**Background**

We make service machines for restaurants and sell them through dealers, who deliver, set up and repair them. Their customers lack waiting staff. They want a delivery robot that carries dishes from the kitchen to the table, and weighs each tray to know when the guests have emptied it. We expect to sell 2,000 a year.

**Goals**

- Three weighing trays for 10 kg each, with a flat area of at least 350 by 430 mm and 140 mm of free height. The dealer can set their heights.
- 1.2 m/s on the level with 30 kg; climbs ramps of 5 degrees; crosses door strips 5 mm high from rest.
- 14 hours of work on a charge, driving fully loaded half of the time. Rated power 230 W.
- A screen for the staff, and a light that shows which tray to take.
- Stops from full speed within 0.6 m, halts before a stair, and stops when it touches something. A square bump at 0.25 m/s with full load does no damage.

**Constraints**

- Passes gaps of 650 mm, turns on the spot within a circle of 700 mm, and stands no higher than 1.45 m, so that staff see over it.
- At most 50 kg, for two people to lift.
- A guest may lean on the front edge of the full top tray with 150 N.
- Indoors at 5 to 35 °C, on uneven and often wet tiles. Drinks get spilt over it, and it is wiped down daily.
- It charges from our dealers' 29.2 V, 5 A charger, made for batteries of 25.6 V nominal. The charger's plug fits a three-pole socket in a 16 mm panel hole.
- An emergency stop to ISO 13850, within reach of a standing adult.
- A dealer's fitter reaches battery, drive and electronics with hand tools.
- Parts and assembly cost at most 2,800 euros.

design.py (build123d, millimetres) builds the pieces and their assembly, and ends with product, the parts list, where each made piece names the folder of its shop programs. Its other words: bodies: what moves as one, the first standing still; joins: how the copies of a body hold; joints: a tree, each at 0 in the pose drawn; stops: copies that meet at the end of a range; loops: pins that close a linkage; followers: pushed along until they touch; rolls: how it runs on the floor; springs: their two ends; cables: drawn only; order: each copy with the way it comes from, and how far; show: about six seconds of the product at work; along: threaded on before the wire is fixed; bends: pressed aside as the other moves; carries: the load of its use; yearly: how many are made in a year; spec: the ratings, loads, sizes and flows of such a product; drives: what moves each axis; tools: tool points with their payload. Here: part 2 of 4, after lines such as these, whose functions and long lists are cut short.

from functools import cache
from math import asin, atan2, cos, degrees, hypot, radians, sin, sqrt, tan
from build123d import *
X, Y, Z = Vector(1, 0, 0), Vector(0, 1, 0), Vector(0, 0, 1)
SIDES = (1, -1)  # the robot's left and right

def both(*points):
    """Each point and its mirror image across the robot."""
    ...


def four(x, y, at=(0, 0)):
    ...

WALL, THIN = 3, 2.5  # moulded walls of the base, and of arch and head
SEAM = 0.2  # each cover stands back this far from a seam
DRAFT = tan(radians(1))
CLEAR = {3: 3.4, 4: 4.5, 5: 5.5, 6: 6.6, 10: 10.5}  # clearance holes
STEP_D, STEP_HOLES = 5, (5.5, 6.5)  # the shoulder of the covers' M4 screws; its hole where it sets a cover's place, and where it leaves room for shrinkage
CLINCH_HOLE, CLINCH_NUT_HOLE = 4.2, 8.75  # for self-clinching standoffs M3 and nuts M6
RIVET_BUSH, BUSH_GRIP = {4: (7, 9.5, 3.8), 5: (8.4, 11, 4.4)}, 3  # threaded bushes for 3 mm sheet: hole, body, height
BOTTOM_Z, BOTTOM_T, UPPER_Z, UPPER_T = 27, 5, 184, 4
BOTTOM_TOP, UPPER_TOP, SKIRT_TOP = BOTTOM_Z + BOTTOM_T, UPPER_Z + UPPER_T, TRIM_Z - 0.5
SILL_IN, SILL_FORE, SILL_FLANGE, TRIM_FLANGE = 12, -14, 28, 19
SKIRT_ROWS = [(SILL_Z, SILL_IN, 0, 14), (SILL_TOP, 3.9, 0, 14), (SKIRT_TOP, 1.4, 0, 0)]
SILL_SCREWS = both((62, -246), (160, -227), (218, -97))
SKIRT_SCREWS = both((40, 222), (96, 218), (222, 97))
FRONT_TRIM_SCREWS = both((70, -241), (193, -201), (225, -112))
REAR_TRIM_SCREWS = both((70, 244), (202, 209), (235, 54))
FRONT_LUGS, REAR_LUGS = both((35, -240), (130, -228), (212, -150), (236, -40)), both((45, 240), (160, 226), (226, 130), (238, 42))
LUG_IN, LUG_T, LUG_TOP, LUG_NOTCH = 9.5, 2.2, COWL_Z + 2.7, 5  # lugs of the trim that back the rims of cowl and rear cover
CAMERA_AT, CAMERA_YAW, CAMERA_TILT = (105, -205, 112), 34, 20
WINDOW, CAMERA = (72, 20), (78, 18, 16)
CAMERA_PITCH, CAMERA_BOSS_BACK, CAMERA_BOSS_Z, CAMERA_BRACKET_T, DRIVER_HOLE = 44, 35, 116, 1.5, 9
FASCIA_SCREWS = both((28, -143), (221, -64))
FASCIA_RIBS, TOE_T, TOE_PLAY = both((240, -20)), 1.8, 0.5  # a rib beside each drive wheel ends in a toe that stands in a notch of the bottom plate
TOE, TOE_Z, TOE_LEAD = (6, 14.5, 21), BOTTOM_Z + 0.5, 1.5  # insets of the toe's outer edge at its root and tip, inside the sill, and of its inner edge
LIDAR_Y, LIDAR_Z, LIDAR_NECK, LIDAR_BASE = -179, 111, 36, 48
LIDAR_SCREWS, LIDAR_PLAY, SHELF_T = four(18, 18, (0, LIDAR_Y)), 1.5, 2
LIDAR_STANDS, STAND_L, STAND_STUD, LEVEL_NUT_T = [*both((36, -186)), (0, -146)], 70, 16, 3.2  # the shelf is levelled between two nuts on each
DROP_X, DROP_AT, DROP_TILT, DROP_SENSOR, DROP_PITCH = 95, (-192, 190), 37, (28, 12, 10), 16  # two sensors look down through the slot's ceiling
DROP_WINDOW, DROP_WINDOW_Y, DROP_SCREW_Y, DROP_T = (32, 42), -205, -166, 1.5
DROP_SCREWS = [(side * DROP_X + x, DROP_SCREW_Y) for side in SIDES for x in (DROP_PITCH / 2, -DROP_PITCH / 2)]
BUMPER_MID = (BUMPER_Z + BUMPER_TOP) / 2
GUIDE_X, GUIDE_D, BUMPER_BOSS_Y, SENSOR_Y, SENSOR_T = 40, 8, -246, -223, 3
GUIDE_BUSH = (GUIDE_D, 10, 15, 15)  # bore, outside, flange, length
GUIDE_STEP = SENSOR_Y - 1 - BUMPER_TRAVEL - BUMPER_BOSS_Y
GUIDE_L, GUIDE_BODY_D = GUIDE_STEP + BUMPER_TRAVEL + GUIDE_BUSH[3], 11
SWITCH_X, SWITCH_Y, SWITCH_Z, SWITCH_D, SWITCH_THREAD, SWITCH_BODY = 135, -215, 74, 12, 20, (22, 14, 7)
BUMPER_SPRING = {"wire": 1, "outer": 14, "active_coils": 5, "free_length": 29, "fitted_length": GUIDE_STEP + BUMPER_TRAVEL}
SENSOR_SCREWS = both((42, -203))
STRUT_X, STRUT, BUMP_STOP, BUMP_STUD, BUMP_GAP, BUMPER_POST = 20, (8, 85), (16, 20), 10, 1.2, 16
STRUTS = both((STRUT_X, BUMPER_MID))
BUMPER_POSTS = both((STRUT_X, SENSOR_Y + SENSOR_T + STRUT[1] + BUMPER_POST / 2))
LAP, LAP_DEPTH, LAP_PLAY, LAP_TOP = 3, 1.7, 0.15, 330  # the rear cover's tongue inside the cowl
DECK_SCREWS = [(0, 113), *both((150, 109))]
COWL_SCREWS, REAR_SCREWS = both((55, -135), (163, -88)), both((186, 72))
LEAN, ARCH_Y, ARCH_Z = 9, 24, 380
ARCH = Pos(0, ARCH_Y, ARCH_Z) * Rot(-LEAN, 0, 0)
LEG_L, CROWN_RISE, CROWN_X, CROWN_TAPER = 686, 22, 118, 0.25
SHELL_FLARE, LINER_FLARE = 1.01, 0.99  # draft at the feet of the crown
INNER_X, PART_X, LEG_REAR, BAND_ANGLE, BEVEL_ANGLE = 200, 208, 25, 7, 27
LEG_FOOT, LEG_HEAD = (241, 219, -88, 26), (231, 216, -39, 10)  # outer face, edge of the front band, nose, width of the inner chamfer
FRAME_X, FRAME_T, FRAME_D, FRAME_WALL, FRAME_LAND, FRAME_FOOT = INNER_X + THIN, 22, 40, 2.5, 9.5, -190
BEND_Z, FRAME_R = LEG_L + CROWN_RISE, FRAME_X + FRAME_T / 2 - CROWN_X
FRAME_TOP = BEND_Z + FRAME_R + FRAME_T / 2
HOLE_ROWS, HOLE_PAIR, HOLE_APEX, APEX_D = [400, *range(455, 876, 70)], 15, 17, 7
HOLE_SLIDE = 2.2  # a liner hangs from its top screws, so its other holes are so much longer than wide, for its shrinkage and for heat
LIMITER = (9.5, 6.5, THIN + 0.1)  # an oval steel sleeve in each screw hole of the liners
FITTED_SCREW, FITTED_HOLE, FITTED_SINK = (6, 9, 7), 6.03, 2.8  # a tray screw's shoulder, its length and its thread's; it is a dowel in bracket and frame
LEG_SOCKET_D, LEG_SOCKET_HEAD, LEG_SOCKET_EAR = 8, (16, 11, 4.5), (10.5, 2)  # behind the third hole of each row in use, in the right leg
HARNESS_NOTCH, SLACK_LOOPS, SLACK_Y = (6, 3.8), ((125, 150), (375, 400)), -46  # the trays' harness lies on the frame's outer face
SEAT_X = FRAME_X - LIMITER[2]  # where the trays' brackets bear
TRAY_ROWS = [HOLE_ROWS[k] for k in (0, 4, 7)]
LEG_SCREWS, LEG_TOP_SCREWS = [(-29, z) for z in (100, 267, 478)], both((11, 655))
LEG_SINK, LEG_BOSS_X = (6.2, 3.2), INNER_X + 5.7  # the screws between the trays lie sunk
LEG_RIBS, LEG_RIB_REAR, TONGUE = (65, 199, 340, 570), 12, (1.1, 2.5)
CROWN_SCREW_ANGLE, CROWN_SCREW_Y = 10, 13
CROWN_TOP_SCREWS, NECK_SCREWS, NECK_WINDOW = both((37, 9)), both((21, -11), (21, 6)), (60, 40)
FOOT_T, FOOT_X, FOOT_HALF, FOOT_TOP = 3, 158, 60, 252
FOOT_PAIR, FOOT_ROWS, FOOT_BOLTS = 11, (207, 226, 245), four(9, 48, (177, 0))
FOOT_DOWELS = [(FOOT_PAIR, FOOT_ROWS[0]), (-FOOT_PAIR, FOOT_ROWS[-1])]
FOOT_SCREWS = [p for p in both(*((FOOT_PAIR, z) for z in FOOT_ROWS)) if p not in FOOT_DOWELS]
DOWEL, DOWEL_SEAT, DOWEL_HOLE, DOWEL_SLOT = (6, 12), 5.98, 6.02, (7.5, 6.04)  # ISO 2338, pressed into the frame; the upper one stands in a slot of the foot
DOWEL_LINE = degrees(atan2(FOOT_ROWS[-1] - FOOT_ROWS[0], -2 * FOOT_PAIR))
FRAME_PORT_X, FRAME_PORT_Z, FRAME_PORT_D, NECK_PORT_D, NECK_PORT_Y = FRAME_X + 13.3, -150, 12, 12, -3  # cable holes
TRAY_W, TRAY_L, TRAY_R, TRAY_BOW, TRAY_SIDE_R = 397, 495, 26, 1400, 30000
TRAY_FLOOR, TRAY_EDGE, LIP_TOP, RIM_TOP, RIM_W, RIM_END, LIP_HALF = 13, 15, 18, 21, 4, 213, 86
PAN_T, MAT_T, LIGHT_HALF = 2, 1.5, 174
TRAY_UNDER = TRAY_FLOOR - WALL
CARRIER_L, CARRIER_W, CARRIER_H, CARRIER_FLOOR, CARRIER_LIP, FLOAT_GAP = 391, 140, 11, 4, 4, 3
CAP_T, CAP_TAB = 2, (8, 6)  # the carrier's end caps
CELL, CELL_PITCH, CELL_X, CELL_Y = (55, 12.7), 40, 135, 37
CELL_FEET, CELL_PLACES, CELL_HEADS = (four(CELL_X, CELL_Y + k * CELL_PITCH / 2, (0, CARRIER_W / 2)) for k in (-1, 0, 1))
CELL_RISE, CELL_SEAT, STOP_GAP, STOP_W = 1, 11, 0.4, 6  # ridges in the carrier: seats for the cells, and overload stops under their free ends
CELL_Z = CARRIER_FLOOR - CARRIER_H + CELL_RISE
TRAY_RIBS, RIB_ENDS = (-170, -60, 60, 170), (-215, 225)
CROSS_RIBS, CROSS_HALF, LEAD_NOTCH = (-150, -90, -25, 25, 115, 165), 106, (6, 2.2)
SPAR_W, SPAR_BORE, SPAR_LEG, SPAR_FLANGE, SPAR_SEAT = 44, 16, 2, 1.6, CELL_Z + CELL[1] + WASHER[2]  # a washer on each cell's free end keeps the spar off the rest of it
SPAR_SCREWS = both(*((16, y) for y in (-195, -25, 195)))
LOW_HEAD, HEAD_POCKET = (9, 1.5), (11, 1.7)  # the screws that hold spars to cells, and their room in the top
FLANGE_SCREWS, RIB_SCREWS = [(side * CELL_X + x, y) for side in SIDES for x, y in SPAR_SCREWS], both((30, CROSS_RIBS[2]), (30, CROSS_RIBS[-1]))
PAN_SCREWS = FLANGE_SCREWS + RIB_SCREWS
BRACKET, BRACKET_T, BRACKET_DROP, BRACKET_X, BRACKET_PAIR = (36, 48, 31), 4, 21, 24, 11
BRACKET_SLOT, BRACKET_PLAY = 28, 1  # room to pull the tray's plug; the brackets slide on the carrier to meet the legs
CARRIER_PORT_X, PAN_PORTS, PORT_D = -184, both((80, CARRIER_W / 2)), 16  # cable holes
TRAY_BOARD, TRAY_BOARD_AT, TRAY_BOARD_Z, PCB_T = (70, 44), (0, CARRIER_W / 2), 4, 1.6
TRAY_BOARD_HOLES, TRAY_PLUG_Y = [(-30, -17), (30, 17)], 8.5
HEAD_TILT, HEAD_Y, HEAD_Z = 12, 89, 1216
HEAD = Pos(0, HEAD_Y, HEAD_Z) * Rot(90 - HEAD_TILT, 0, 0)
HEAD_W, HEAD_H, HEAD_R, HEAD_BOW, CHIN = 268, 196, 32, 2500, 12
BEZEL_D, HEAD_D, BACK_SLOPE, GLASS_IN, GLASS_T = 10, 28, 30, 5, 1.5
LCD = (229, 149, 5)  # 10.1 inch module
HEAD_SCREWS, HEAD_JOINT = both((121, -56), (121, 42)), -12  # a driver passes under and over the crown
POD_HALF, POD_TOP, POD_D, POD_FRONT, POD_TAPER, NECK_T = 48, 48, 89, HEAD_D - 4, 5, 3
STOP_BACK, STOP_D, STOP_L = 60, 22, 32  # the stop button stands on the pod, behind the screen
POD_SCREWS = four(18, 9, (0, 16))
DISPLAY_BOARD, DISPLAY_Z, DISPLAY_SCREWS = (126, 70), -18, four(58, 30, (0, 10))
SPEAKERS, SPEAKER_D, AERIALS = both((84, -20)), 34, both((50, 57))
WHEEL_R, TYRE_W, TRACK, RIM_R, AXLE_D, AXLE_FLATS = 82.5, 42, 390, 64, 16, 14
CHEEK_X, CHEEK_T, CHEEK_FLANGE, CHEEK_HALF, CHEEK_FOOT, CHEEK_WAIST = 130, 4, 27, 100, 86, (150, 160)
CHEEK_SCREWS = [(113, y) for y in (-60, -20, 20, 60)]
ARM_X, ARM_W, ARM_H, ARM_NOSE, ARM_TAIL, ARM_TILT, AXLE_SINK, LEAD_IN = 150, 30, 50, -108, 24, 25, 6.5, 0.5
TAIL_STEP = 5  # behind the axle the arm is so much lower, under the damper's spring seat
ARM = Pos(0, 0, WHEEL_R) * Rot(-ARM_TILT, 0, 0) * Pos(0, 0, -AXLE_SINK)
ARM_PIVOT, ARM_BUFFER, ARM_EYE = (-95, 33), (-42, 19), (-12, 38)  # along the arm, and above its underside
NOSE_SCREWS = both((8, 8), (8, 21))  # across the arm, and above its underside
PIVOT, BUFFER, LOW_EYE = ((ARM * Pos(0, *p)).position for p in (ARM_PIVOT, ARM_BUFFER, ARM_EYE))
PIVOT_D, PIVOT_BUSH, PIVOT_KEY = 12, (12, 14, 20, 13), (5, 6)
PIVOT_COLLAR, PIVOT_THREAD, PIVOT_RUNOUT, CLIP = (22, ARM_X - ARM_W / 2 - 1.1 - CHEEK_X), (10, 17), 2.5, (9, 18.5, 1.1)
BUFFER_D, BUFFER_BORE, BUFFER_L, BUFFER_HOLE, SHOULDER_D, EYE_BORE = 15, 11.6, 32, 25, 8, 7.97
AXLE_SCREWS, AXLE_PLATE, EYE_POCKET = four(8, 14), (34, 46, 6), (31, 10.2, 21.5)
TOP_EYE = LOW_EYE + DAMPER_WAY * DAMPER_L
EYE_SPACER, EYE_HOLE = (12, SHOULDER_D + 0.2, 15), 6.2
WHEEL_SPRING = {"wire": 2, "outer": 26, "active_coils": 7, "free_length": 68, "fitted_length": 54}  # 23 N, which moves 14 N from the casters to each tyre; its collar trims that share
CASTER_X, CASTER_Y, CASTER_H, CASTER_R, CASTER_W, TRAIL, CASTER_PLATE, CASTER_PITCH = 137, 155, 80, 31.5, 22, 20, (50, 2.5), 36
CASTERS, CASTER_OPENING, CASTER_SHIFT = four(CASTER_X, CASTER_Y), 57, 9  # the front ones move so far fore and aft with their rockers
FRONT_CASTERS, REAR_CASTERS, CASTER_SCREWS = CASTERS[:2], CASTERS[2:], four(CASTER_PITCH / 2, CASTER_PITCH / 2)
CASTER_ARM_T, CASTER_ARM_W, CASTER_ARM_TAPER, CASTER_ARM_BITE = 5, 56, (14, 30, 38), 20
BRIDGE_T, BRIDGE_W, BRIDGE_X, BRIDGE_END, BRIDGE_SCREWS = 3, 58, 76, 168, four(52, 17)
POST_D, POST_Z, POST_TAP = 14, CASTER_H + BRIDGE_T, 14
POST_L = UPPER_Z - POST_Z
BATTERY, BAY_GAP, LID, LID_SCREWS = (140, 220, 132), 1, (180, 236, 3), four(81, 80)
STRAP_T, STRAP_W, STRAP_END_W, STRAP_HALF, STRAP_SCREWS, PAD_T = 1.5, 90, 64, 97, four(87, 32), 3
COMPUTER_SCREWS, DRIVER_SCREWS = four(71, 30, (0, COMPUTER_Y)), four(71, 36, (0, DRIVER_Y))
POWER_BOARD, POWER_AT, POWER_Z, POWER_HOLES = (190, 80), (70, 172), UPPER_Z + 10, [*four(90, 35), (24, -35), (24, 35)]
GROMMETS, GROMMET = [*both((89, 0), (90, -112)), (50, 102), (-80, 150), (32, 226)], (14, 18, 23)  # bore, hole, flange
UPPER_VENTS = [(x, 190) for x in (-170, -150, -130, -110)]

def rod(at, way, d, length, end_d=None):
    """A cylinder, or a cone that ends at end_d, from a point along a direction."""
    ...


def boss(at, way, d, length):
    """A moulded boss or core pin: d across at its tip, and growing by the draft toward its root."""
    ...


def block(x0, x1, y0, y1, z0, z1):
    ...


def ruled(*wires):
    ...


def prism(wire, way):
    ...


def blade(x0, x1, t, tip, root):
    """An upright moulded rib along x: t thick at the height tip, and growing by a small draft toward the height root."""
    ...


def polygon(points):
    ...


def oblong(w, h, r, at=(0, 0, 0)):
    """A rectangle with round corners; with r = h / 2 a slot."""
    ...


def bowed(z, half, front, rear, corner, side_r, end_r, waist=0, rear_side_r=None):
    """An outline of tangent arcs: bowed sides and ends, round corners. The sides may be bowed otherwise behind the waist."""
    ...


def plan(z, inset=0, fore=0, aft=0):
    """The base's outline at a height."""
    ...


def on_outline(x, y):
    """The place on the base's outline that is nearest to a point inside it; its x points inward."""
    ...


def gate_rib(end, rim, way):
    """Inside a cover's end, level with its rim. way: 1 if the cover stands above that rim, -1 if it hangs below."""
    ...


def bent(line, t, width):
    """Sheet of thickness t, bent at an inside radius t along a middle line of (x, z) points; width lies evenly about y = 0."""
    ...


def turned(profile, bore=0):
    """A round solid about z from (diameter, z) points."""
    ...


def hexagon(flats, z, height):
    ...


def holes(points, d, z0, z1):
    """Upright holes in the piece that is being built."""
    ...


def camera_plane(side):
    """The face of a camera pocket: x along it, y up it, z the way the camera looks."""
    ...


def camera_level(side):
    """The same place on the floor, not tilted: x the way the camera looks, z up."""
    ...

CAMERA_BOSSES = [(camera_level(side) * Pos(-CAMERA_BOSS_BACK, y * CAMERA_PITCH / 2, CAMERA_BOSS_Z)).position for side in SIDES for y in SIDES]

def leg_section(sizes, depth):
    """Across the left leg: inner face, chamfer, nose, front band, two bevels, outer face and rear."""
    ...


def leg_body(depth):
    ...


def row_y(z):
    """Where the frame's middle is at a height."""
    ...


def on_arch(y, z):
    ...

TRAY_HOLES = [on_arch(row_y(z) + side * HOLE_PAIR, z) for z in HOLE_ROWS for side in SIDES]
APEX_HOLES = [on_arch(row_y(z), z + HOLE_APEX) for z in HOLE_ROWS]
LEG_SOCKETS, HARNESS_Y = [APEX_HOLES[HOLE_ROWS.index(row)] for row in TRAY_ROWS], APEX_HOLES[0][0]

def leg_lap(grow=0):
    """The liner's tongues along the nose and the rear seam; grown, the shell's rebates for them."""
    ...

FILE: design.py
def leg_rib(z):
    """A rib across the shell that bears on the outer and the front face of the frame, with a notch for the trays' harness."""
    rib = Plane((0, 0, z), x_dir=Y, z_dir=X) * blade(-100, LEG_RIB_REAR, 1.2, PART_X + 4, LEG_FOOT[0])
    face, front = FRAME_X + FRAME_T + 0.1, -FRAME_D / 2 - 0.1
    half, deep = HARNESS_NOTCH[0] / 2, face + HARNESS_NOTCH[1]
    notch = [(face, HARNESS_Y - half), (deep, HARNESS_Y - half + 0.5), (deep, HARNESS_Y + half - 0.5), (face, HARNESS_Y + half)]
    return (rib & leg_body(1)) - prism(polygon((x, y, z - 2) for x, y in ((PART_X, front - 0.3), (face, front), *notch, (face, 30), (PART_X, 30))), Z * 4)


def leg_shell(side):
    top_x = FRAME_X + FRAME_LAND
    with BuildPart() as shell:
        add(leg_body(0) & block(PART_X, 300, -100, 100, -1, LEG_L + 1))
        add([leg_body(THIN), *leg_lap(LAP_PLAY)], mode=Mode.SUBTRACT)
        places = [(LEG_BOSS_X, y, z) for y, z in LEG_SCREWS] + [(top_x, y, z) for y, z in LEG_TOP_SCREWS]
        add([boss(p, X, 6, 45) & leg_body(1) for p in places] + [leg_rib(z) for z in LEG_RIBS])
        add([boss((x + 14, y, z), -X, 2.1, 15) for x, y, z in places], mode=Mode.SUBTRACT)
        if side < 0:
            mirror(about=Plane.YZ, mode=Mode.REPLACE)
    return shell.part


def leg_liner(side):
    """The inner face of a leg, with the holes at which the trays can be set."""
    with BuildPart() as liner:
        add(leg_body(0) & block(0, PART_X, -100, 100, -1, LEG_L + 1))
        add(leg_body(THIN), mode=Mode.SUBTRACT)
        add([boss((LEG_BOSS_X, y, z), -X, LEG_SINK[0] + 3.6, LEG_BOSS_X - INNER_X - 2) for y, z in LEG_SCREWS] + leg_lap())
        add([boss((INNER_X + LEG_SINK[1], y, z), -X, LEG_SINK[0], LEG_SINK[1] + 1) for y, z in LEG_SCREWS], mode=Mode.SUBTRACT)
        add([rod((INNER_X - 1, y, z), X, CLEAR[3], 7) for y, z in LEG_SCREWS + LEG_TOP_SCREWS], mode=Mode.SUBTRACT)
        with BuildSketch(Plane.YZ.offset(INNER_X - 1)):
            for places, d in ((TRAY_HOLES, LIMITER[0]), (APEX_HOLES, APEX_D)):
                with Locations(*places):
                    SlotOverall(d + HOLE_SLIDE, d, rotation=90)
        extrude(amount=7, mode=Mode.SUBTRACT)
        if side < 0:
            mirror(about=Plane.YZ, mode=Mode.REPLACE)
    return liner.part


def make_left_leg_shell():
    return leg_shell(1)


def make_right_leg_shell():
    return leg_shell(-1)


def make_left_leg_liner():
    return leg_liner(1)


def make_right_leg_liner():
    return leg_liner(-1)


def arched(section, foot, taper=0, flare=1):
    """A section of (x, y) points run up the left leg from foot, over the crown and down the right one. taper and flare give its feet draft."""
    lower = polygon((x, y * flare, foot) for x, y in section)
    upper = polygon((x - taper, y, BEND_Z) for x, y in section)
    hinge = Axis((CROWN_X, 0, BEND_Z), -Y)
    half = [ruled(lower, upper), Solid.revolve(Face(upper), 90, hinge)]
    return prism(upper.rotate(hinge, 90), X * (-2 * CROWN_X)).fuse(*half, *(s.mirror(Plane.YZ) for s in half)).clean()


def crown_body(depth, flare):
    return arched(leg_section(LEG_HEAD, depth), LEG_L + (0 if depth else SEAM), CROWN_TAPER, flare)


def crown_inside(x):
    """All that lies under the crown, out to the line that is at x on the legs."""
    r = x - CROWN_TAPER - CROWN_X
    arc = [Vector(CROWN_X + r * cos(radians(a)), -90, BEND_Z + r * sin(radians(a))) for a in (0, 45, 90)]
    other = [Vector(-p.X, p.Y, p.Z) for p in arc]
    foot = x + CROWN_TAPER * 60 / CROWN_RISE
    feet = [arc[0], Vector(foot, -90, LEG_L - 60), Vector(-foot, -90, LEG_L - 60), other[0]]
    edges = [Edge.make_line(other[2], arc[2]), Edge.make_three_point_arc(*arc), Edge.make_three_point_arc(*other), *(Edge.make_line(p, q) for p, q in zip(feet, feet[1:]))]
    return prism(Wire(edges), Y * 180)


CROWN_TOP = BEND_Z + LEG_HEAD[0] - CROWN_TAPER - CROWN_X
CROWN_SCREWS = [(Vector(side * CROWN_X, y, BEND_Z), Vector(side * cos(radians(CROWN_SCREW_ANGLE)), 0, sin(radians(CROWN_SCREW_ANGLE)))) for side in SIDES for y in (CROWN_SCREW_Y, -CROWN_SCREW_Y)]  # centre of the bend, way out
CROWN_IN_R = INNER_X - CROWN_TAPER - CROWN_X
LINER_EDGE_X, GATE_PIP_D = PART_X + 0.4, 2.4
LINER_GATE = Vector(0, -FRAME_D / 2 - 4, BEND_Z + LINER_EDGE_X - CROWN_TAPER - CROWN_X)  # on a pip inside the liner, ahead of the frame


def make_crown_shell():
    with BuildPart() as shell:
        add(crown_body(0, SHELL_FLARE))
        add([crown_body(THIN, SHELL_FLARE), crown_inside(PART_X + 0.6)], mode=Mode.SUBTRACT)
        add(prism(oblong(*NECK_WINDOW, 2, (0, 1.2, FRAME_TOP)), Z * 12), mode=Mode.SUBTRACT)
        add([boss((x, y, FRAME_TOP), Z, 8, CROWN_TOP - FRAME_TOP - 1) for x, y in CROWN_TOP_SCREWS])
        add([boss((x, y, FRAME_TOP - 1), Z, CLEAR[3], 12) for x, y in CROWN_TOP_SCREWS], mode=Mode.SUBTRACT)
    return shell.part


def make_crown_liner(drilled=True):
    with BuildPart() as liner:
        add(crown_body(0, LINER_FLARE) & crown_inside(LINER_EDGE_X))
        add(crown_body(THIN, LINER_FLARE), mode=Mode.SUBTRACT)
        add(boss(LINER_GATE, -Z, GATE_PIP_D, LINER_EDGE_X - INNER_X - 1))
        if drilled:
            add([rod(at + way * (CROWN_IN_R - 1), way, STEP_HOLES[0], 5) for at, way in CROWN_SCREWS], mode=Mode.SUBTRACT)
    return liner.part


# ======== Head
def head_outline(z, inset=0, chin=0):
    return bowed(z, HEAD_W / 2 - inset, HEAD_H / 2 - inset - chin, HEAD_H / 2 - inset, max(HEAD_R - inset, 8), HEAD_BOW, HEAD_BOW)


def bezel_body(depth):
    past = 0.1 * bool(depth)
    front = GLASS_T + depth if depth else 0
    return ruled(head_outline(-BEZEL_D - past, depth), head_outline(-7, 0.3 + depth, 1 + depth), head_outline(-front, 2.5 + depth, CHIN - 0.6 * front))


def make_bezel():
    with BuildPart() as bezel:
        add(bezel_body(0))
        add([bezel_body(THIN), prism(head_outline(-GLASS_T, GLASS_IN - 0.4, CHIN), Z * 3)], mode=Mode.SUBTRACT)
        add(prism(oblong(LCD[0] + 1.5, LCD[1] + 1.5, 1.5, (0, CHIN / 2, -8)), Z * 8), mode=Mode.SUBTRACT)
        add([boss((x, y, HEAD_JOINT), Z, 6, -HEAD_JOINT - 3) for x, y in HEAD_SCREWS])
        add([boss((x, y, -3.5), -Z, 2.2, 10) for x, y in HEAD_SCREWS], mode=Mode.SUBTRACT)
    return bezel.part


def over_crown(gap):
    """What lies above the crown, as the head sees it."""
    return HEAD.inverse() * ARCH * block(-200, 200, -200, 200, CROWN_TOP + gap, 1100)


POD_SLOPE = 2 * POD_TAPER / (POD_D - POD_FRONT)  # of its top
STOP_PLANE = Plane((0, POD_TOP - POD_SLOPE * (STOP_BACK - POD_FRONT), -STOP_BACK), x_dir=X, z_dir=(0, 1, -POD_SLOPE))


def back_body(depth, gap=None):
    """The dished back of the head, and the pod that stands over its bracket."""
    shell = ruled(head_outline(-BEZEL_D + 0.1 * bool(depth), depth), head_outline(-15 + 0.7 * depth, 1 + depth), head_outline(-HEAD_D + depth, BACK_SLOPE + 0.3 * depth))
    low, rows = -40 if gap else -15, ((-POD_FRONT, 0), (-POD_D + depth, POD_SLOPE / 2 * (POD_D - depth - POD_FRONT)))
    pod = ruled(*(oblong(2 * (POD_HALF - depth - less), POD_TOP - depth - 2 * less - low, 6.5 - depth, (0, (POD_TOP - depth - 2 * less + low) / 2, z)) for z, less in rows))
    return shell.fuse(pod & over_crown(gap) if gap else pod)


def make_head_back(drilled=True):
    inside = -HEAD_D + THIN
    with BuildPart() as back:
        add(back_body(0, 0.6))
        add(back_body(THIN) - gate_rib(-HEAD_H / 2, -BEZEL_D, -1), mode=Mode.SUBTRACT)
        add([boss((x, y, HEAD_JOINT), -Z, 10, 12) & back_body(1, 1) for x, y in HEAD_SCREWS])
        add([boss((x, y, HEAD_JOINT - THIN), -Z, 6.2, 14) for x, y in HEAD_SCREWS], mode=Mode.SUBTRACT)
        holes(HEAD_SCREWS, CLEAR[3], HEAD_JOINT - 3, HEAD_JOINT + 1)
        add([boss((x, y, DISPLAY_Z), -Z, 6, DISPLAY_Z - inside + 1) for x, y in DISPLAY_SCREWS])
        add([boss((x, y, inside - 0.5), Z, 2.2, 10) for x, y in DISPLAY_SCREWS], mode=Mode.SUBTRACT)
        holes(POD_SCREWS, CLEAR[4], -POD_D - 1, -POD_D + 4)
        holes([(x + r * cos(radians(a)), y + r * sin(radians(a))) for x, y in SPEAKERS for r, a in [(0, 0), *((9, a) for a in range(0, 360, 60))]], 4, -HEAD_D - 1, inside + 1)
        if drilled:
            add(STOP_PLANE * rod((0, 0, 1), -Z, STOP_D + 0.5, 5), mode=Mode.SUBTRACT)
    return back.part


# ======== Tray
def tray_outline(z, inset=0):
    return bowed(z, TRAY_W / 2 - inset, TRAY_L / 2 - inset, TRAY_L / 2 - inset, TRAY_R - inset, TRAY_SIDE_R - inset, TRAY_BOW - inset)


def tray_body(top, inset=0, low=0):
    return ruled(tray_outline(low, inset + 3 * DRAFT * low), tray_outline(top, inset + 3 * DRAFT * top))


def light_notch(more=0):
    return prism(polygon((x, -260, z) for x, z in [*both((LIGHT_HALF + more + 0.2, TRAY_UNDER + more)), *both((LIGHT_HALF + more + 0.9, -2))[::-1]]), Y * 40)


def make_tray_top():
    """A ribbed plate with raised side rims and a low lip in the middle of each end. It lies on two spars, and floats with them on four load cells; no hole goes through it."""
    ramp = [(LIP_HALF, LIP_TOP), (LIP_HALF + 12, TRAY_EDGE), (TRAY_W, TRAY_EDGE), (TRAY_W, 30)]
    with BuildPart() as top:
        add(tray_body(RIM_TOP))
        add([tray_body(TRAY_UNDER, THIN, -1), ruled(tray_outline(TRAY_FLOOR, RIM_W + 0.7), tray_outline(RIM_TOP + 1, RIM_W - 0.5))], mode=Mode.SUBTRACT)
        ends = prism(polygon((x, -260, z) for x, z in ramp + [(-x, z) for x, z in ramp[::-1]]), Y * 520)
        rims = prism(polygon((-250, y, z) for y, z in [*both((RIM_END - 24, RIM_TOP + 10)), *both((RIM_END + 24, RIM_TOP - 10))[::-1]]), X * 500)
        add([ends - rims, light_notch()], mode=Mode.SUBTRACT)
        ribs = [prism(polygon((x + u, RIB_ENDS[0], z) for u, z in [*both((0.95, TRAY_UNDER + 0.5)), *both((0.75, PAN_T))[::-1]]), Y * (RIB_ENDS[1] - RIB_ENDS[0])) for x in TRAY_RIBS]
        gaps = [prism(polygon((-CELL_X, TRAY_BOARD_AT[1] + u, z) for u, z in [*both((20, 7.5)), *both((22, 0))[::-1]]), X * (2 * CELL_X))]  # for the leads
        gaps += [prism(polygon((-250, y + u, z) for u, z in [*both((0.5, 12)), *both((3, 0))[::-1]]), X * 500) for y in RIB_ENDS]
        notch = Rot(0, 0, 90) * blade(-5, 5, LEAD_NOTCH[0], PAN_T + LEAD_NOTCH[1], 0)
        cross_rib = blade(-CROSS_HALF, CROSS_HALF, 1.6, PAN_T, TRAY_UNDER + 0.5) - notch
        add([rib.cut(*gaps) for rib in ribs] + [Pos(0, y) * cross_rib for y in CROSS_RIBS])
        add([boss((x, y, z), Z, 6, TRAY_UNDER + 1 - z) for places, z in ((FLANGE_SCREWS, PAN_T + SPAR_FLANGE), (RIB_SCREWS, PAN_T)) for x, y in places])
        add([boss((x, y, TRAY_UNDER + 0.5), -Z, 2.2, TRAY_UNDER) for x, y in PAN_SCREWS], mode=Mode.SUBTRACT)
        add([boss((x, y, TRAY_UNDER + HEAD_POCKET[1]), -Z, HEAD_POCKET[0], 2) for x, y in CELL_HEADS], mode=Mode.SUBTRACT)
    return top.part


def make_diffuser():
    """The opal front edge of a tray: an angle, taped under the top by its flange."""
    with BuildPart() as diffuser:
        add(tray_body(TRAY_UNDER, 0, -1))
        add([tray_body(TRAY_UNDER - 1.5, 2, -2), prism(tray_outline(0, 12), Z * 12)], mode=Mode.SUBTRACT)
        add(prism(polygon((x, -260, z) for x, z in [*both((LIGHT_HALF - 3, TRAY_UNDER + 1)), *both((LIGHT_HALF, -2))[::-1]]), Y * 45), mode=Mode.INTERSECT)
    return diffuser.part


def make_mat():
    with BuildPart() as mat:
        add(prism(tray_outline(0, RIM_W + 1.2), Z * MAT_T))
    return mat.part


def make_pan():
    """The lower skin of the tray, screwed into the top through the spars and between them. The load cells stand free in its windows."""
    with BuildPart() as pan:
        with BuildSketch():
            add(Face(tray_outline(0, RIM_W)))
            with Locations(*CELL_PLACES):
                RectangleRounded(SPAR_BORE, CELL[0] + 4, 2, mode=Mode.SUBTRACT)
        extrude(amount=PAN_T)
        for places, d in ((PAN_SCREWS, CLEAR[3]), (PAN_PORTS, PORT_D), (TRAY_BOARD_STANDS, CLINCH_HOLE)):
            holes(places, d, 0, PAN_T)
    return pan.part


TRAY_BOARD_STANDS = [(TRAY_BOARD_AT[0] + x, TRAY_BOARD_AT[1] + y) for x, y in TRAY_BOARD_HOLES]
DUCT_FLOOR, STOP_END, SEAT_Y = CARRIER_FLOOR - CARRIER_H, CARRIER_LIP + STOP_W, CELL_FEET[0][1]
CARRIER_SIDE = [(0, -FLOAT_GAP), (0, 2 - CARRIER_H), (2, -CARRIER_H)]
CARRIER_EDGE = [(SEAT_Y + i * CELL_SEAT / 2, z) for i, z in ((1, DUCT_FLOOR), (1, CELL_Z), (-1, CELL_Z), (-1, DUCT_FLOOR))]
CARRIER_EDGE += [(STOP_END, DUCT_FLOOR), (STOP_END, CELL_Z - STOP_GAP), (CARRIER_LIP, CELL_Z - STOP_GAP), (CARRIER_LIP, -FLOAT_GAP), *CARRIER_SIDE]
CARRIER_SECTION, CAP_OUTLINE = (half + [(CARRIER_W - y, z) for y, z in half[::-1]] for half in (CARRIER_EDGE, CARRIER_SIDE))


SPAR_HALF = [(SPAR_BORE / 2, SPAR_SEAT), (SPAR_BORE / 2, PAN_T), (SPAR_W / 2, PAN_T), (SPAR_W / 2, PAN_T + SPAR_FLANGE), (SPAR_BORE / 2 + SPAR_LEG, PAN_T + SPAR_FLANGE), (SPAR_BORE / 2 + SPAR_LEG, TRAY_UNDER)]
SPAR_SECTION = SPAR_HALF + [(-x, z) for x, z in SPAR_HALF[::-1]]
SPAR_HEADS = [(0, y) for _, y in CELL_HEADS[::2]]


def make_spar():
    """An extruded hat section along the tray. It straddles two load cells, and bears on their free ends."""
    with BuildPart() as spar:
        with BuildSketch(Plane.XZ.offset(-RIB_ENDS[1])):
            Polygon(*SPAR_SECTION, align=None)
        extrude(amount=RIB_ENDS[1] - RIB_ENDS[0])
        holes(SPAR_HEADS, CLEAR[5], 0, TRAY_UNDER)
        holes(SPAR_SCREWS, CLEAR[3], 0, TRAY_UNDER)
    return spar.part


def carrier_screws(row):
    """The arch leans, so each tray takes its brackets at another place. At the rows between, a tray takes the nearest place, and stands up to 20 out of line."""
    return four(SEAT_X - BRACKET_X, BRACKET_PAIR, (0, round(row_y(row), 1)))


def make_carrier():
    """An extruded channel from leg to leg. It carries the load cells and the tray's lead, and stops each cell near its rated load; its lips stay clear of the pan."""
    with BuildPart() as carrier:
        with BuildSketch(Plane.YZ):
            Polygon(*CARRIER_SECTION, align=None)
        extrude(amount=CARRIER_L / 2, both=True)
        holes(CELL_FEET, CLEAR[5], -CARRIER_H, 0)
        holes([p for row in TRAY_ROWS for p in carrier_screws(row)], 4, -CARRIER_H, 0)
        holes([(CARRIER_PORT_X, round(row_y(row), 1)) for row in TRAY_ROWS], PORT_D, -CARRIER_H, 0)
    return carrier.part


def make_carrier_cap():
    """Shuts an end of the carrier; two tabs lie on its floor. About the middle of the carrier's end."""
    tab = Plane((0, 0, DUCT_FLOOR + CAP_T / 2), x_dir=Y, z_dir=X) * blade(-CAP_TAB[1] / 2, CAP_TAB[1] / 2, CAP_T - 0.2, -CAP_TAB[0], 0.5)
    with BuildPart() as cap:
        with BuildSketch(Plane.YZ):
            Polygon(*[(y - CARRIER_W / 2, z) for y, z in CAP_OUTLINE], align=None)
        extrude(amount=CAP_T)
        add([Pos(0, side * ((CARRIER_W - CAP_TAB[1]) / 2 - STOP_END - SEAM)) * tab for side in SIDES])
    return cap.part

BRACKET_CAST = Rot(0, -45, 0)  # it is drawn as it leaves the die, corner up


def bracket_slot():
    return (BRACKET_CAST * block(-BRACKET_SLOT, 1, -6, 6, -8, 1)) & prism(polygon((-40, y, z) for y, z in [*both((4.5, 5)), *both((3.7, -25))[::-1]]), X * 80)


def bracket_body(depth):
    reach, width, height = BRACKET
    side = [(-depth, -depth), (-depth, -50), (-50, -depth)] if depth else [(0, 0), (0, -height), (-BRACKET_T, -height), (-reach, -BRACKET_T), (-reach, 0)]
    half = width / 2 - 0.8 * depth
    flank = [(half - 1, 5), (half, -reach * sin(radians(45))), (half + (0.7 if depth else -0.7), -45)]  # widest at the parting
    sides = prism(polygon((-40, y, z) for y, z in flank + [(-y, z) for y, z in flank[::-1]]), X * 80)
    return (BRACKET_CAST * prism(polygon((x, -40, z) for x, z in side), Y * 80)) & sides


def make_tray_bracket(drilled=True):
    """A corner bracket with two gussets, and a slot for the tray's plug."""
    with BuildPart() as bracket:
        add(bracket_body(0))
        add([bracket_body(BRACKET_T), bracket_slot()], mode=Mode.SUBTRACT)
        if drilled:
            add([BRACKET_CAST * rod((1, y * HOLE_PAIR, -BRACKET_DROP), -X, FITTED_HOLE, BRACKET_T + 2) for y in SIDES], mode=Mode.SUBTRACT)
            add([BRACKET_CAST * rod((-BRACKET_X, y * BRACKET_PAIR, 1), -Z, 4 + BRACKET_PLAY, BRACKET_T + 2) for y in SIDES], mode=Mode.SUBTRACT)
    return bracket.part


def board(size, mounting):
    with BuildPart() as bare:
        with BuildSketch():
            Rectangle(*size)
            with Locations(*mounting):
                Circle(1.6, mode=Mode.SUBTRACT)
        extrude(amount=PCB_T)
    return bare.part


def make_tray_board():
    return board(TRAY_BOARD, TRAY_BOARD_HOLES)


def make_power_board():
    return board(POWER_BOARD, POWER_HOLES)


# ======== Frame of the arch
HOLLOW_X = FRAME_X + (FRAME_LAND + FRAME_T - FRAME_WALL) / 2


def frame_holes():
    """Mouth, way, diameter and depth of each hole in the frame, and whether it is tapped, reamed or blind."""
    out = [((-FRAME_X, y, z), -X, LEG_SOCKET_D, FRAME_T, "") for y, z in APEX_HOLES]
    out += [((-FRAME_X - FRAME_T, y + LEG_SOCKET_EAR[0], z), X, 3, FRAME_WALL, "tap") for y, z in APEX_HOLES]
    for side in SIDES:
        inner, outer, way = side * FRAME_X, side * (FRAME_X + FRAME_T), X * side
        out += [((inner, y, z), way, d, depth, how) for y, z in TRAY_HOLES for d, depth, how in ((FITTED_HOLE, FITTED_SINK, "blind ream"), (5, FRAME_LAND, "tap"))]
        out += [((inner, *on_arch(side * y, z)), way, d, FRAME_LAND, how) for places, d, how in ((FOOT_SCREWS, 6, "tap"), (FOOT_DOWELS, DOWEL_SEAT, "ream")) for y, z in places]
        out += [((inner, y, z), way, CLEAR[3], FRAME_LAND, "") for y, z in LEG_TOP_SCREWS]
        out += [((outer, y, z), -way, 8, FRAME_WALL, "") for y, z in LEG_TOP_SCREWS]
        out += [((side * FRAME_PORT_X, -FRAME_D / 2, FRAME_PORT_Z), Y, FRAME_PORT_D, 3 * FRAME_WALL, "blind")]
    out += [(tuple(at + way * (FRAME_X - CROWN_X)), way, 4, FRAME_LAND, "tap") for at, way in CROWN_SCREWS]
    out += [((x, y, FRAME_TOP - FRAME_T), Z, 4, FRAME_LAND, "tap") for x, y in NECK_SCREWS]
    return out + [((x, y, FRAME_TOP), -Z, d, FRAME_WALL, "") for places, d in ((NECK_SCREWS, CLEAR[4]), (CROWN_TOP_SCREWS, 2.3), ([(0, NECK_PORT_Y)], NECK_PORT_D)) for x, y in places]


FRAME_HALF = [(FRAME_T, FRAME_D / 2 - 1), (FRAME_T - 1, FRAME_D / 2), (1, FRAME_D / 2), (0, FRAME_D / 2 - 1)]
FRAME_OUTLINE = [(FRAME_X + u, side * v) for side in SIDES for u, v in FRAME_HALF[::side]]
FRAME_HOLLOW = [(FRAME_X + u, side * (FRAME_D / 2 - FRAME_WALL)) for u, side in ((FRAME_LAND, -1), (FRAME_T - FRAME_WALL, -1), (FRAME_T - FRAME_WALL, 1), (FRAME_LAND, 1))]


def make_arch_frame():
    """One hollow extrusion, bent twice. Its thick inner wall takes the threads; the head's cables run inside."""
    with BuildPart() as frame:
        add(arched(FRAME_OUTLINE, FRAME_FOOT))
        add(arched(FRAME_HOLLOW, FRAME_FOOT - 1), mode=Mode.SUBTRACT)
        add([rod(Vector(*at) - way * 0.5, way, d, depth + (0.5 if "blind" in how else 1)) for at, way, d, depth, how in frame_holes()], mode=Mode.SUBTRACT)
        add([rod(Vector(*at) + way * depth, way, d, 0.25 * d, d / 6) for at, way, d, depth, how in frame_holes() if how == "blind"], mode=Mode.SUBTRACT)  # the drill's point
    return frame.part


FOOT_LINE = [(FOOT_X, UPPER_TOP + FOOT_T / 2), (FRAME_X - FOOT_T / 2, UPPER_TOP + FOOT_T / 2), (FRAME_X - FOOT_T / 2, FOOT_TOP)]


def make_foot(milled=True):
    """Two dowels set the arch's lean and carry its moment; four screws hold it on them. The slot points at the round hole, so their pitch is free."""
    with BuildPart() as foot:
        add(bent(FOOT_LINE, FOOT_T, 2 * FOOT_HALF))
        with BuildSketch(Plane.YZ.offset(FRAME_X)):
            for side in SIDES:
                Polygon(*[(side * FOOT_HALF, UPPER_TOP + 20), (side * FOOT_HALF, FOOT_TOP), (side * 24, FOOT_TOP)][::side], align=None)
            with Locations(*FOOT_SCREWS):
                Circle(CLEAR[6] / 2)
            if milled:
                with Locations(FOOT_DOWELS[0]):
                    Circle(DOWEL_HOLE / 2)
                with Locations(FOOT_DOWELS[1]):
                    SlotOverall(*DOWEL_SLOT, rotation=DOWEL_LINE)
        extrude(amount=-FOOT_T, mode=Mode.SUBTRACT)
        holes(FOOT_BOLTS, CLEAR[6], UPPER_TOP, UPPER_TOP + FOOT_T)
    return foot.part


NECK = ARCH * Rot(0, 0, 90)  # the head bracket's x runs toward the rear


def neck_point(x, y):
    """A point of the head, on the middle of the bracket's upright, as the bracket sees it."""
    return (NECK.inverse() * HEAD * Pos(x, y, -POD_D + THIN + NECK_T / 2)).position


NECK_TOP = neck_point(0, POD_TOP - 15)
NECK_LINE = [(-18, FRAME_TOP + NECK_T / 2), (NECK_TOP.X - (NECK_TOP.Z - FRAME_TOP - NECK_T / 2) * tan(radians(HEAD_TILT - LEAN)), FRAME_TOP + NECK_T / 2), (NECK_TOP.X, NECK_TOP.Z)]


def make_head_bracket():
    forward = Vector(-cos(radians(HEAD_TILT - LEAN)), 0, sin(radians(HEAD_TILT - LEAN)))
    with BuildPart() as bracket:
        add(bent(NECK_LINE, NECK_T, NECK_WINDOW[0] - 3))
        holes([(y, x) for x, y in NECK_SCREWS], CLEAR[4], FRAME_TOP, FRAME_TOP + NECK_T)
        holes([(NECK_PORT_Y, 0)], NECK_PORT_D, FRAME_TOP, FRAME_TOP + NECK_T)
        add([rod(neck_point(x, y) - forward * 2, forward, RIVET_BUSH[4][0], 4) for x, y in POD_SCREWS], mode=Mode.SUBTRACT)
    return bracket.part


# ======== Chassis
BRIDGE_HOLES = [(x, y + CASTER_Y) for x, y in BRIDGE_SCREWS]
FRONT_CASTER_HOLES, REAR_CASTER_HOLES = ([(x + u, y + v) for x, y in casters for u, v in CASTER_SCREWS] for casters in (FRONT_CASTERS, REAR_CASTERS))
CHEEK_HOLES = [(side * x, y) for side in SIDES for x, y in CHEEK_SCREWS]
FOOT_HOLES = [(side * x, y) for side in SIDES for x, y in FOOT_BOLTS]
SPACERS = COWL_SCREWS + REAR_SCREWS + DECK_SCREWS
POWER_STANDS = [(POWER_AT[0] + x, POWER_AT[1] + y) for x, y in POWER_HOLES]


def make_bottom_plate():
    """The battery and both hub motors go in and out through it. The ends of the battery's window back the tips of the strap."""
    with BuildPart() as plate:
        with BuildSketch():
            add(Face(plan(0, SILL_IN + 4, SILL_FORE, SKIRT_ROWS[0][3])))
            RectangleRounded(BATTERY[0] + 2 * BAY_GAP, 2 * STRAP_Y + STRAP_T + 0.5, 6, mode=Mode.SUBTRACT)
            with Locations(*both((TRACK / 2 - 1, -4))):
                RectangleRounded(TYRE_W + 8, 2 * WHEEL_R + 12, 8, mode=Mode.SUBTRACT)
            with Locations(*both((ARM_X + 11, -16))):
                RectangleRounded(60, 76, 6, mode=Mode.SUBTRACT)
            with Locations(*FRONT_CASTERS):
                SlotOverall(2 * (CASTER_OPENING + CASTER_SHIFT), 2 * CASTER_OPENING, rotation=90, mode=Mode.SUBTRACT)
            with Locations(*(on_outline(*p).location for p in FASCIA_RIBS)):
                RectangleRounded(2 * (TOE[2] + TOE_PLAY), LUG_NOTCH, 1.5, mode=Mode.SUBTRACT)
            tapped, access = SILL_SCREWS + SKIRT_SCREWS + STRAP_SCREWS + LID_SCREWS, both((CAMERA_BOSSES[1].X, CAMERA_BOSSES[1].Y))
            for places, d in ((REAR_CASTERS, 2 * CASTER_OPENING), (BUMPER_POSTS, CLEAR[6]), (BRIDGE_HOLES + SENSOR_SCREWS, CLEAR[5]), (CHEEK_HOLES + LIDAR_STANDS, CLEAR[4]), (access, DRIVER_HOLE), (tapped, 4)):
                with Locations(*places):
                    Circle(d / 2, mode=Mode.SUBTRACT)
        extrude(amount=BOTTOM_T)
    return plate.part


def make_upper_plate():
    """The ceiling of the lidar slot; it carries the arch and the electronics."""
    with BuildPart() as plate:
        with BuildSketch():
            add(Face(plan(0, WALL + 1.5)))
            with Locations(*UPPER_VENTS):
                SlotOverall(50, 10, rotation=90, mode=Mode.SUBTRACT)
            with Locations(*(on_outline(*p).location for p in FRONT_LUGS + REAR_LUGS)):
                RectangleRounded(2 * (LUG_IN + 1), LUG_NOTCH, 1, mode=Mode.SUBTRACT)
            with Locations(*both((DROP_X, DROP_WINDOW_Y))):
                RectangleRounded(*DROP_WINDOW, 3, mode=Mode.SUBTRACT)
            tapped = FRONT_TRIM_SCREWS + REAR_TRIM_SCREWS + SPACERS + COMPUTER_SCREWS + DRIVER_SCREWS + DROP_SCREWS
            for places, d in ((REAR_CASTERS + BUMPER_POSTS, CLEAR[6]), (FOOT_HOLES, CLINCH_NUT_HOLE), (CHEEK_HOLES + FASCIA_SCREWS, CLEAR[4]), (GROMMETS, GROMMET[1]), (POWER_STANDS, CLINCH_HOLE), (tapped, 4)):
                with Locations(*places):
                    Circle(d / 2, mode=Mode.SUBTRACT)
        extrude(amount=UPPER_T)
    return plate.part


BRIDGE_LINE = [(side * x, z + BRIDGE_T / 2) for side in (-1, 1) for x, z in ((BRIDGE_END, CASTER_H), (BRIDGE_X, CASTER_H), (BRIDGE_X, BOTTOM_TOP))[::-side]]


def make_caster_bridge():
    """The raised seats of the rear casters."""
    with BuildPart() as bridge:
        add(bent(BRIDGE_LINE, BRIDGE_T, BRIDGE_W))
        holes(BRIDGE_SCREWS, RIVET_BUSH[5][0], BOTTOM_TOP, BOTTOM_TOP + BRIDGE_T)
        holes([(x, y - CASTER_Y) for x, y in REAR_CASTER_HOLES], RIVET_BUSH[5][0], CASTER_H, POST_Z)
        holes(both((CASTER_X, 0)), CLEAR[6], CASTER_H, POST_Z)
    return bridge.part


POST_PROFILE = [(POST_D - 1, 0), (POST_D, 0.5), (POST_D, POST_L - 0.5), (POST_D - 1, POST_L)]


def make_post():
    with BuildPart() as post:
        add(turned(POST_PROFILE))
        for z, way in ((0, Z), (POST_L, -Z)):
            add([rod((0, 0, z), way, 6, POST_TAP), rod((0, 0, z), way, 5, POST_TAP + 3)], mode=Mode.SUBTRACT)
    return post.part


BUMPER_POST_L, STRUT_Z = UPPER_Z - BOTTOM_TOP, BUMPER_MID - BOTTOM_TOP


def make_bumper_post():
    """A square bar from plate to plate. It carries the front of the upper plate, and backs a strut of the bumper."""
    with BuildPart() as post:
        Box(BUMPER_POST, BUMPER_POST, BUMPER_POST_L, align=(Align.CENTER, Align.CENTER, Align.MIN))
        for z, way in ((0, Z), (BUMPER_POST_L, -Z)):
            add([rod((0, 0, z), way, 6, POST_TAP), rod((0, 0, z), way, 5, POST_TAP + 3)], mode=Mode.SUBTRACT)
        add(rod((0, -BUMPER_POST / 2, STRUT_Z), Y, CLEAR[5], BUMPER_POST), mode=Mode.SUBTRACT)
    return post.part


PINS = [(p.Y, p.Z) for p in (PIVOT, BUFFER)]  # the arm swings on the first; the second is its stop both ways
CHEEK_LINE = [(CHEEK_X - u, z) for u, z in ((CHEEK_FLANGE, BOTTOM_TOP + CHEEK_T / 2), (CHEEK_T / 2, BOTTOM_TOP + CHEEK_T / 2), (CHEEK_T / 2, UPPER_Z - CHEEK_T / 2), (CHEEK_FLANGE, UPPER_Z - CHEEK_T / 2))]


def make_cheek():
    """A channel between both plates that carries one suspension. Its holes stand both ways round, so that it serves either side."""
    with BuildPart() as cheek:
        add(bent(CHEEK_LINE, CHEEK_T, 2 * CHEEK_HALF))
        with BuildSketch(Plane.YZ.offset(CHEEK_X)):
            for side in SIDES:  # room for the casters and their arms
                Polygon(*[(side * y, z) for y, z in ((CHEEK_FOOT, 0), (CHEEK_HALF, 0), (CHEEK_HALF, CHEEK_WAIST[1]), (CHEEK_FOOT, CHEEK_WAIST[0]))][::side], align=None)
            for places, d in ((both(*PINS), PIVOT_THREAD[0] + 0.2), (both((TOP_EYE.Y, TOP_EYE.Z)), EYE_HOLE), ([(0, WHEEL_R)], 44)):
                with Locations(*places):
                    Circle(d / 2)
            with Locations((0, 144)):
                RectangleRounded(100, 32, 12)
            with Locations(*both((54, 76))):
                RectangleRounded(36, 40, 12)
        extrude(amount=-CHEEK_FLANGE, mode=Mode.SUBTRACT)
        holes(CHEEK_SCREWS, 4, BOTTOM_TOP, UPPER_Z)
    return cheek.part


AXLE_SLOT = (AXLE_D + 0.1, AXLE_SINK + AXLE_FLATS / 2)
ARM_BORES = [(*ARM_PIVOT, PIVOT_BUSH[1]), (*ARM_EYE, EYE_BORE)]


def make_swing_arm():
    """About the middle of its underside, at the axle. The damper's eye lies in the pocket, and the caster's arm is screwed to the nose."""
    with BuildPart() as arm:
        with BuildSketch(Plane.YZ):
            with Locations((ARM_NOSE, 0)):
                Rectangle(ARM_TAIL - ARM_NOSE, ARM_H, align=Align.MIN)
            with Locations((0, ARM_H - TAIL_STEP)):
                Rectangle(ARM_TAIL, TAIL_STEP, align=Align.MIN, mode=Mode.SUBTRACT)
            Rectangle(AXLE_SLOT[0], 2 * AXLE_SLOT[1], mode=Mode.SUBTRACT)
            for y, z, d in (*ARM_BORES, (*ARM_BUFFER, BUFFER_HOLE)):
                with Locations((y, z)):
                    Circle(d / 2, mode=Mode.SUBTRACT)
        extrude(amount=ARM_W / 2, both=True)
        chamfer([e for e in arm.edges().filter_by(GeomType.CIRCLE) if any(abs(2 * e.radius - d) < 0.01 for _, _, d in ARM_BORES)], LEAD_IN)
        with BuildSketch(Plane.XY.offset(ARM_H)):
            with Locations((0, ARM_EYE[0])):
                SlotOverall(*EYE_POCKET[:2], rotation=90)
        extrude(amount=-EYE_POCKET[2], mode=Mode.SUBTRACT)
        holes(AXLE_SCREWS, 6, 0, POST_TAP)
        holes(AXLE_SCREWS, 5, 0, POST_TAP + 3)
        add([rod((x, ARM_NOSE, z), Y, d, depth) for x, z in NOSE_SCREWS for d, depth in ((6, POST_TAP), (5, POST_TAP + 3))], mode=Mode.SUBTRACT)
    return arm.part


NOSE = Rot(0, 0, -90) * ARM * Plane.XZ.offset(-ARM_NOSE).location  # the arm's nose, as the caster's arm sees it: x across, y up the face, z out of it
CASTER_ARM_TOP, CASTER_ARM_Z = (NOSE * Pos(0, CASTER_ARM_TAPER[2], CASTER_ARM_T / 2)).position, CASTER_H + CASTER_ARM_T / 2
CASTER_ARM_LINE = [(-CASTER_Y - CASTER_PLATE[0] / 2 - 1, CASTER_ARM_Z), (CASTER_ARM_TOP.X - (CASTER_ARM_TOP.Z - CASTER_ARM_Z) * tan(radians(ARM_TILT)), CASTER_ARM_Z), (CASTER_ARM_TOP.X, CASTER_ARM_TOP.Z)]


def caster_arm(side):
    """The front half of a rocker: it hangs from the swing arm's nose, and is the seat of a front caster. Its x runs toward the rear."""
    half, offset, (low, high, top) = CASTER_ARM_W / 2, ARM_X - CASTER_X, CASTER_ARM_TAPER
    with BuildPart() as arm:
        add(bent(CASTER_ARM_LINE, CASTER_ARM_T, CASTER_ARM_W))
        with BuildSketch(Plane(NOSE)):
            Polygon((-half, low), (offset - ARM_W / 2, high), (offset - ARM_W / 2, top + 1), (-half, top + 1), align=None)  # it clears the cheek
            with Locations(*((offset + x, z) for x, z in NOSE_SCREWS)):
                Circle(CLEAR[6] / 2)
        extrude(amount=CASTER_ARM_T + 1, both=True, mode=Mode.SUBTRACT)
        holes([(y - CASTER_Y, x) for x, y in CASTER_SCREWS], 5, CASTER_H, CASTER_H + CASTER_ARM_T)
        holes([(CASTER_ARM_LINE[0][0], 0)], CASTER_ARM_BITE, CASTER_H, CASTER_H + CASTER_ARM_T)  # it clears the camera's pocket
        if side < 0:
            mirror(about=Plane.XZ, mode=Mode.REPLACE)
    return arm.part


def make_left_caster_arm():
    return caster_arm(1)


def make_right_caster_arm():
    return caster_arm(-1)


def make_axle_plate():
    """Clamps the flats of the motor's shaft; it stays 0.5 clear of the arm. Its screws are drawn to 2.7 N m."""
    with BuildPart() as plate:
        with BuildSketch():
            RectangleRounded(*AXLE_PLATE[:2], 4)
            with Locations(*AXLE_SCREWS):
                Circle(CLEAR[6] / 2, mode=Mode.SUBTRACT)
        extrude(amount=AXLE_PLATE[2])
    return plate.part


JOURNAL_D, CLIP_Z = PIVOT_D - 0.04, PIVOT_COLLAR[1] + ARM_W + 2.2
PIVOT_END, KEY_PILOT = CLIP_Z + 3.5, (PIVOT_KEY[0] + 0.2, PIVOT_KEY[1] + 2)
PIVOT_PROFILE = [(PIVOT_THREAD[0] - 2, -PIVOT_THREAD[1]), (PIVOT_THREAD[0], 1 - PIVOT_THREAD[1]), (PIVOT_THREAD[0], 0), (PIVOT_COLLAR[0], 0), PIVOT_COLLAR, (JOURNAL_D, PIVOT_COLLAR[1]),
                 (JOURNAL_D, CLIP_Z), (CLIP[0], CLIP_Z), (CLIP[0], CLIP_Z + CLIP[2] + 0.05), (JOURNAL_D, CLIP_Z + CLIP[2] + 0.05), (JOURNAL_D, PIVOT_END - 0.5), (JOURNAL_D - 1, PIVOT_END)]


def make_pivot_pin():
    """Pivot of the swing arm and, with a buffer on it, its stop. About the face that bears on the cheek; the groove is for DIN 6799 9, and a hex key holds it against its nut."""
    with BuildPart() as pin:
        add(turned(PIVOT_PROFILE))
        holes([(0, 0)], KEY_PILOT[0], PIVOT_END - KEY_PILOT[1], PIVOT_END)
        add(hexagon(PIVOT_KEY[0] + 0.05, PIVOT_END - PIVOT_KEY[1], PIVOT_KEY[1]), mode=Mode.SUBTRACT)
    return pin.part


def make_eye_spacer():
    with BuildPart() as spacer:
        Cylinder(EYE_SPACER[0] / 2, EYE_SPACER[2], align=(Align.CENTER, Align.CENTER, Align.MIN))
        holes([(0, 0)], EYE_SPACER[1], 0, EYE_SPACER[2])
    return spacer.part


GUIDE_PROFILE, GUIDE_BORE = [(GUIDE_BODY_D, 0), (GUIDE_BODY_D, GUIDE_STEP), (GUIDE_D - 0.08, GUIDE_STEP), (GUIDE_D - 0.08, GUIDE_L - 0.4), (GUIDE_D - 0.88, GUIDE_L)], 5.2


def make_guide_sleeve():
    """Guides the bumper and its spring; the step is the inward stop."""
    with BuildPart() as sleeve:
        add(turned(GUIDE_PROFILE, GUIDE_BORE))
    return sleeve.part


def tube(outside, bore, length):
    with BuildPart() as ring:
        with BuildSketch():
            Circle(outside / 2)
            Circle(bore / 2, mode=Mode.SUBTRACT)
        extrude(amount=length)
    return ring.part


def make_wheel_spring():
    return tube(WHEEL_SPRING["outer"], WHEEL_SPRING["outer"] - 2 * WHEEL_SPRING["wire"], WHEEL_SPRING["fitted_length"])


def make_bumper_spring():
    return tube(BUMPER_SPRING["outer"], BUMPER_SPRING["outer"] - 2 * BUMPER_SPRING["wire"], BUMPER_SPRING["fitted_length"])


SENSOR_BACK, SENSOR_TOP = SENSOR_Y + SENSOR_T, SWITCH_Z + 12
SENSOR_LINE = [(-192, BOTTOM_TOP + SENSOR_T / 2), (SENSOR_Y + SENSOR_T / 2, BOTTOM_TOP + SENSOR_T / 2), (SENSOR_Y + SENSOR_T / 2, SENSOR_TOP)]


def make_sensor_bracket():
    """Carries the bumper's guides and a switch on each wing. It is clamped between the bump stops and their struts, so that a hit passes through it. Its x runs toward the rear."""
    foot, tip, low = GUIDE_X + 14, SWITCH_X + 13, SWITCH_Z - 12
    with BuildPart() as bracket:
        add(bent(SENSOR_LINE, SENSOR_T, 2 * tip))
        with BuildSketch(Plane.YZ.offset(SENSOR_Y)):
            for side in SIDES:
                Polygon(*[(side * y, z) for y, z in ((foot, 0), (tip, 0), (tip, low), (foot + 18, low), (foot, low - 18))][::side], align=None)
            for places, d in ((both((GUIDE_X, BUMPER_MID)), GUIDE_BUSH[1]), (both((SWITCH_X, SWITCH_Z)), SWITCH_D + 0.4), (STRUTS, CLEAR[5])):
                with Locations(*places):
                    Circle(d / 2)
        extrude(amount=80, mode=Mode.SUBTRACT)
        holes([(y, x) for x, y in SENSOR_SCREWS], RIVET_BUSH[5][0], BOTTOM_TOP, BOTTOM_TOP + SENSOR_T)
    return bracket.part


def make_lidar_shelf():
    """Carries the lidar on three stands of its own, clear of all that the bumper loads."""
    (x, y), _, (_, rear) = LIDAR_STANDS
    with BuildPart() as shelf:
        with BuildSketch():
            with Locations((0, LIDAR_Y)):
                RectangleRounded(LIDAR_BASE + 4, LIDAR_BASE + 4, 4)
            SlotCenterPoint((0, y), (x, y), 14)
            with Locations((0, rear - 10)):
                SlotCenterToCenter(20, 14, rotation=90)
            for places, d in ((LIDAR_SCREWS, CLEAR[3]), (LIDAR_STANDS, CLEAR[4])):
                with Locations(*places):
                    Circle(d / 2, mode=Mode.SUBTRACT)
        extrude(amount=SHELF_T)
    return shelf.part


def drop_plane(x):
    """The back of a drop sensor: x across the robot, z the way it looks."""
    look = Vector(0, -cos(radians(DROP_TILT)), -sin(radians(DROP_TILT)))
    return Plane(Vector(x, *DROP_AT) - look * DROP_SENSOR[2], x_dir=X, z_dir=look)


DROP = Rot(0, 0, -90) * drop_plane(0).location  # as its bracket sees it
DROP_TOP, DROP_Z = (DROP * Pos(0, DROP_SENSOR[1] / 2, -DROP_T / 2)).position, UPPER_TOP + DROP_T / 2
DROP_LINE = [(DROP_TOP.X, DROP_TOP.Z), (DROP_TOP.X + (DROP_TOP.Z - DROP_Z) * tan(radians(DROP_TILT)), DROP_Z), (DROP_SCREW_Y + 7, DROP_Z)]


def make_drop_sensor_bracket():
    """Tilts a drop sensor over its window in the upper plate. Its x runs toward the rear."""
    with BuildPart() as bracket:
        add(bent(DROP_LINE, DROP_T, DROP_SENSOR[0]))
        holes([(DROP_SCREW_Y, y * DROP_PITCH / 2) for y in SIDES], CLEAR[4], UPPER_TOP, UPPER_TOP + DROP_T)
        add([DROP * rod((x * DROP_PITCH / 2, 0, 1), -Z, CLEAR[3], DROP_T + 2) for x in SIDES], mode=Mode.SUBTRACT)
    return bracket.part


CAMERA_BACK = -WALL - 0.5 - CAMERA[2]  # behind the pocket's face


def camera_point(x, y):
    """A point on the middle of the camera bracket's upright, as the bracket sees it."""
    return (camera_level(1).inverse() * camera_plane(1).location * Pos(x, y, CAMERA_BACK - CAMERA_BRACKET_T / 2)).position


CAMERA_LOW, CAMERA_SHELF = camera_point(0, -CAMERA[1] / 2), CAMERA_BOSS_Z - CAMERA_BRACKET_T / 2
CAMERA_LINE = [(-CAMERA_BOSS_BACK - 6, CAMERA_SHELF), (CAMERA_LOW.X - (CAMERA_SHELF - CAMERA_LOW.Z) * tan(radians(CAMERA_TILT)), CAMERA_SHELF), (CAMERA_LOW.X, CAMERA_LOW.Z)]
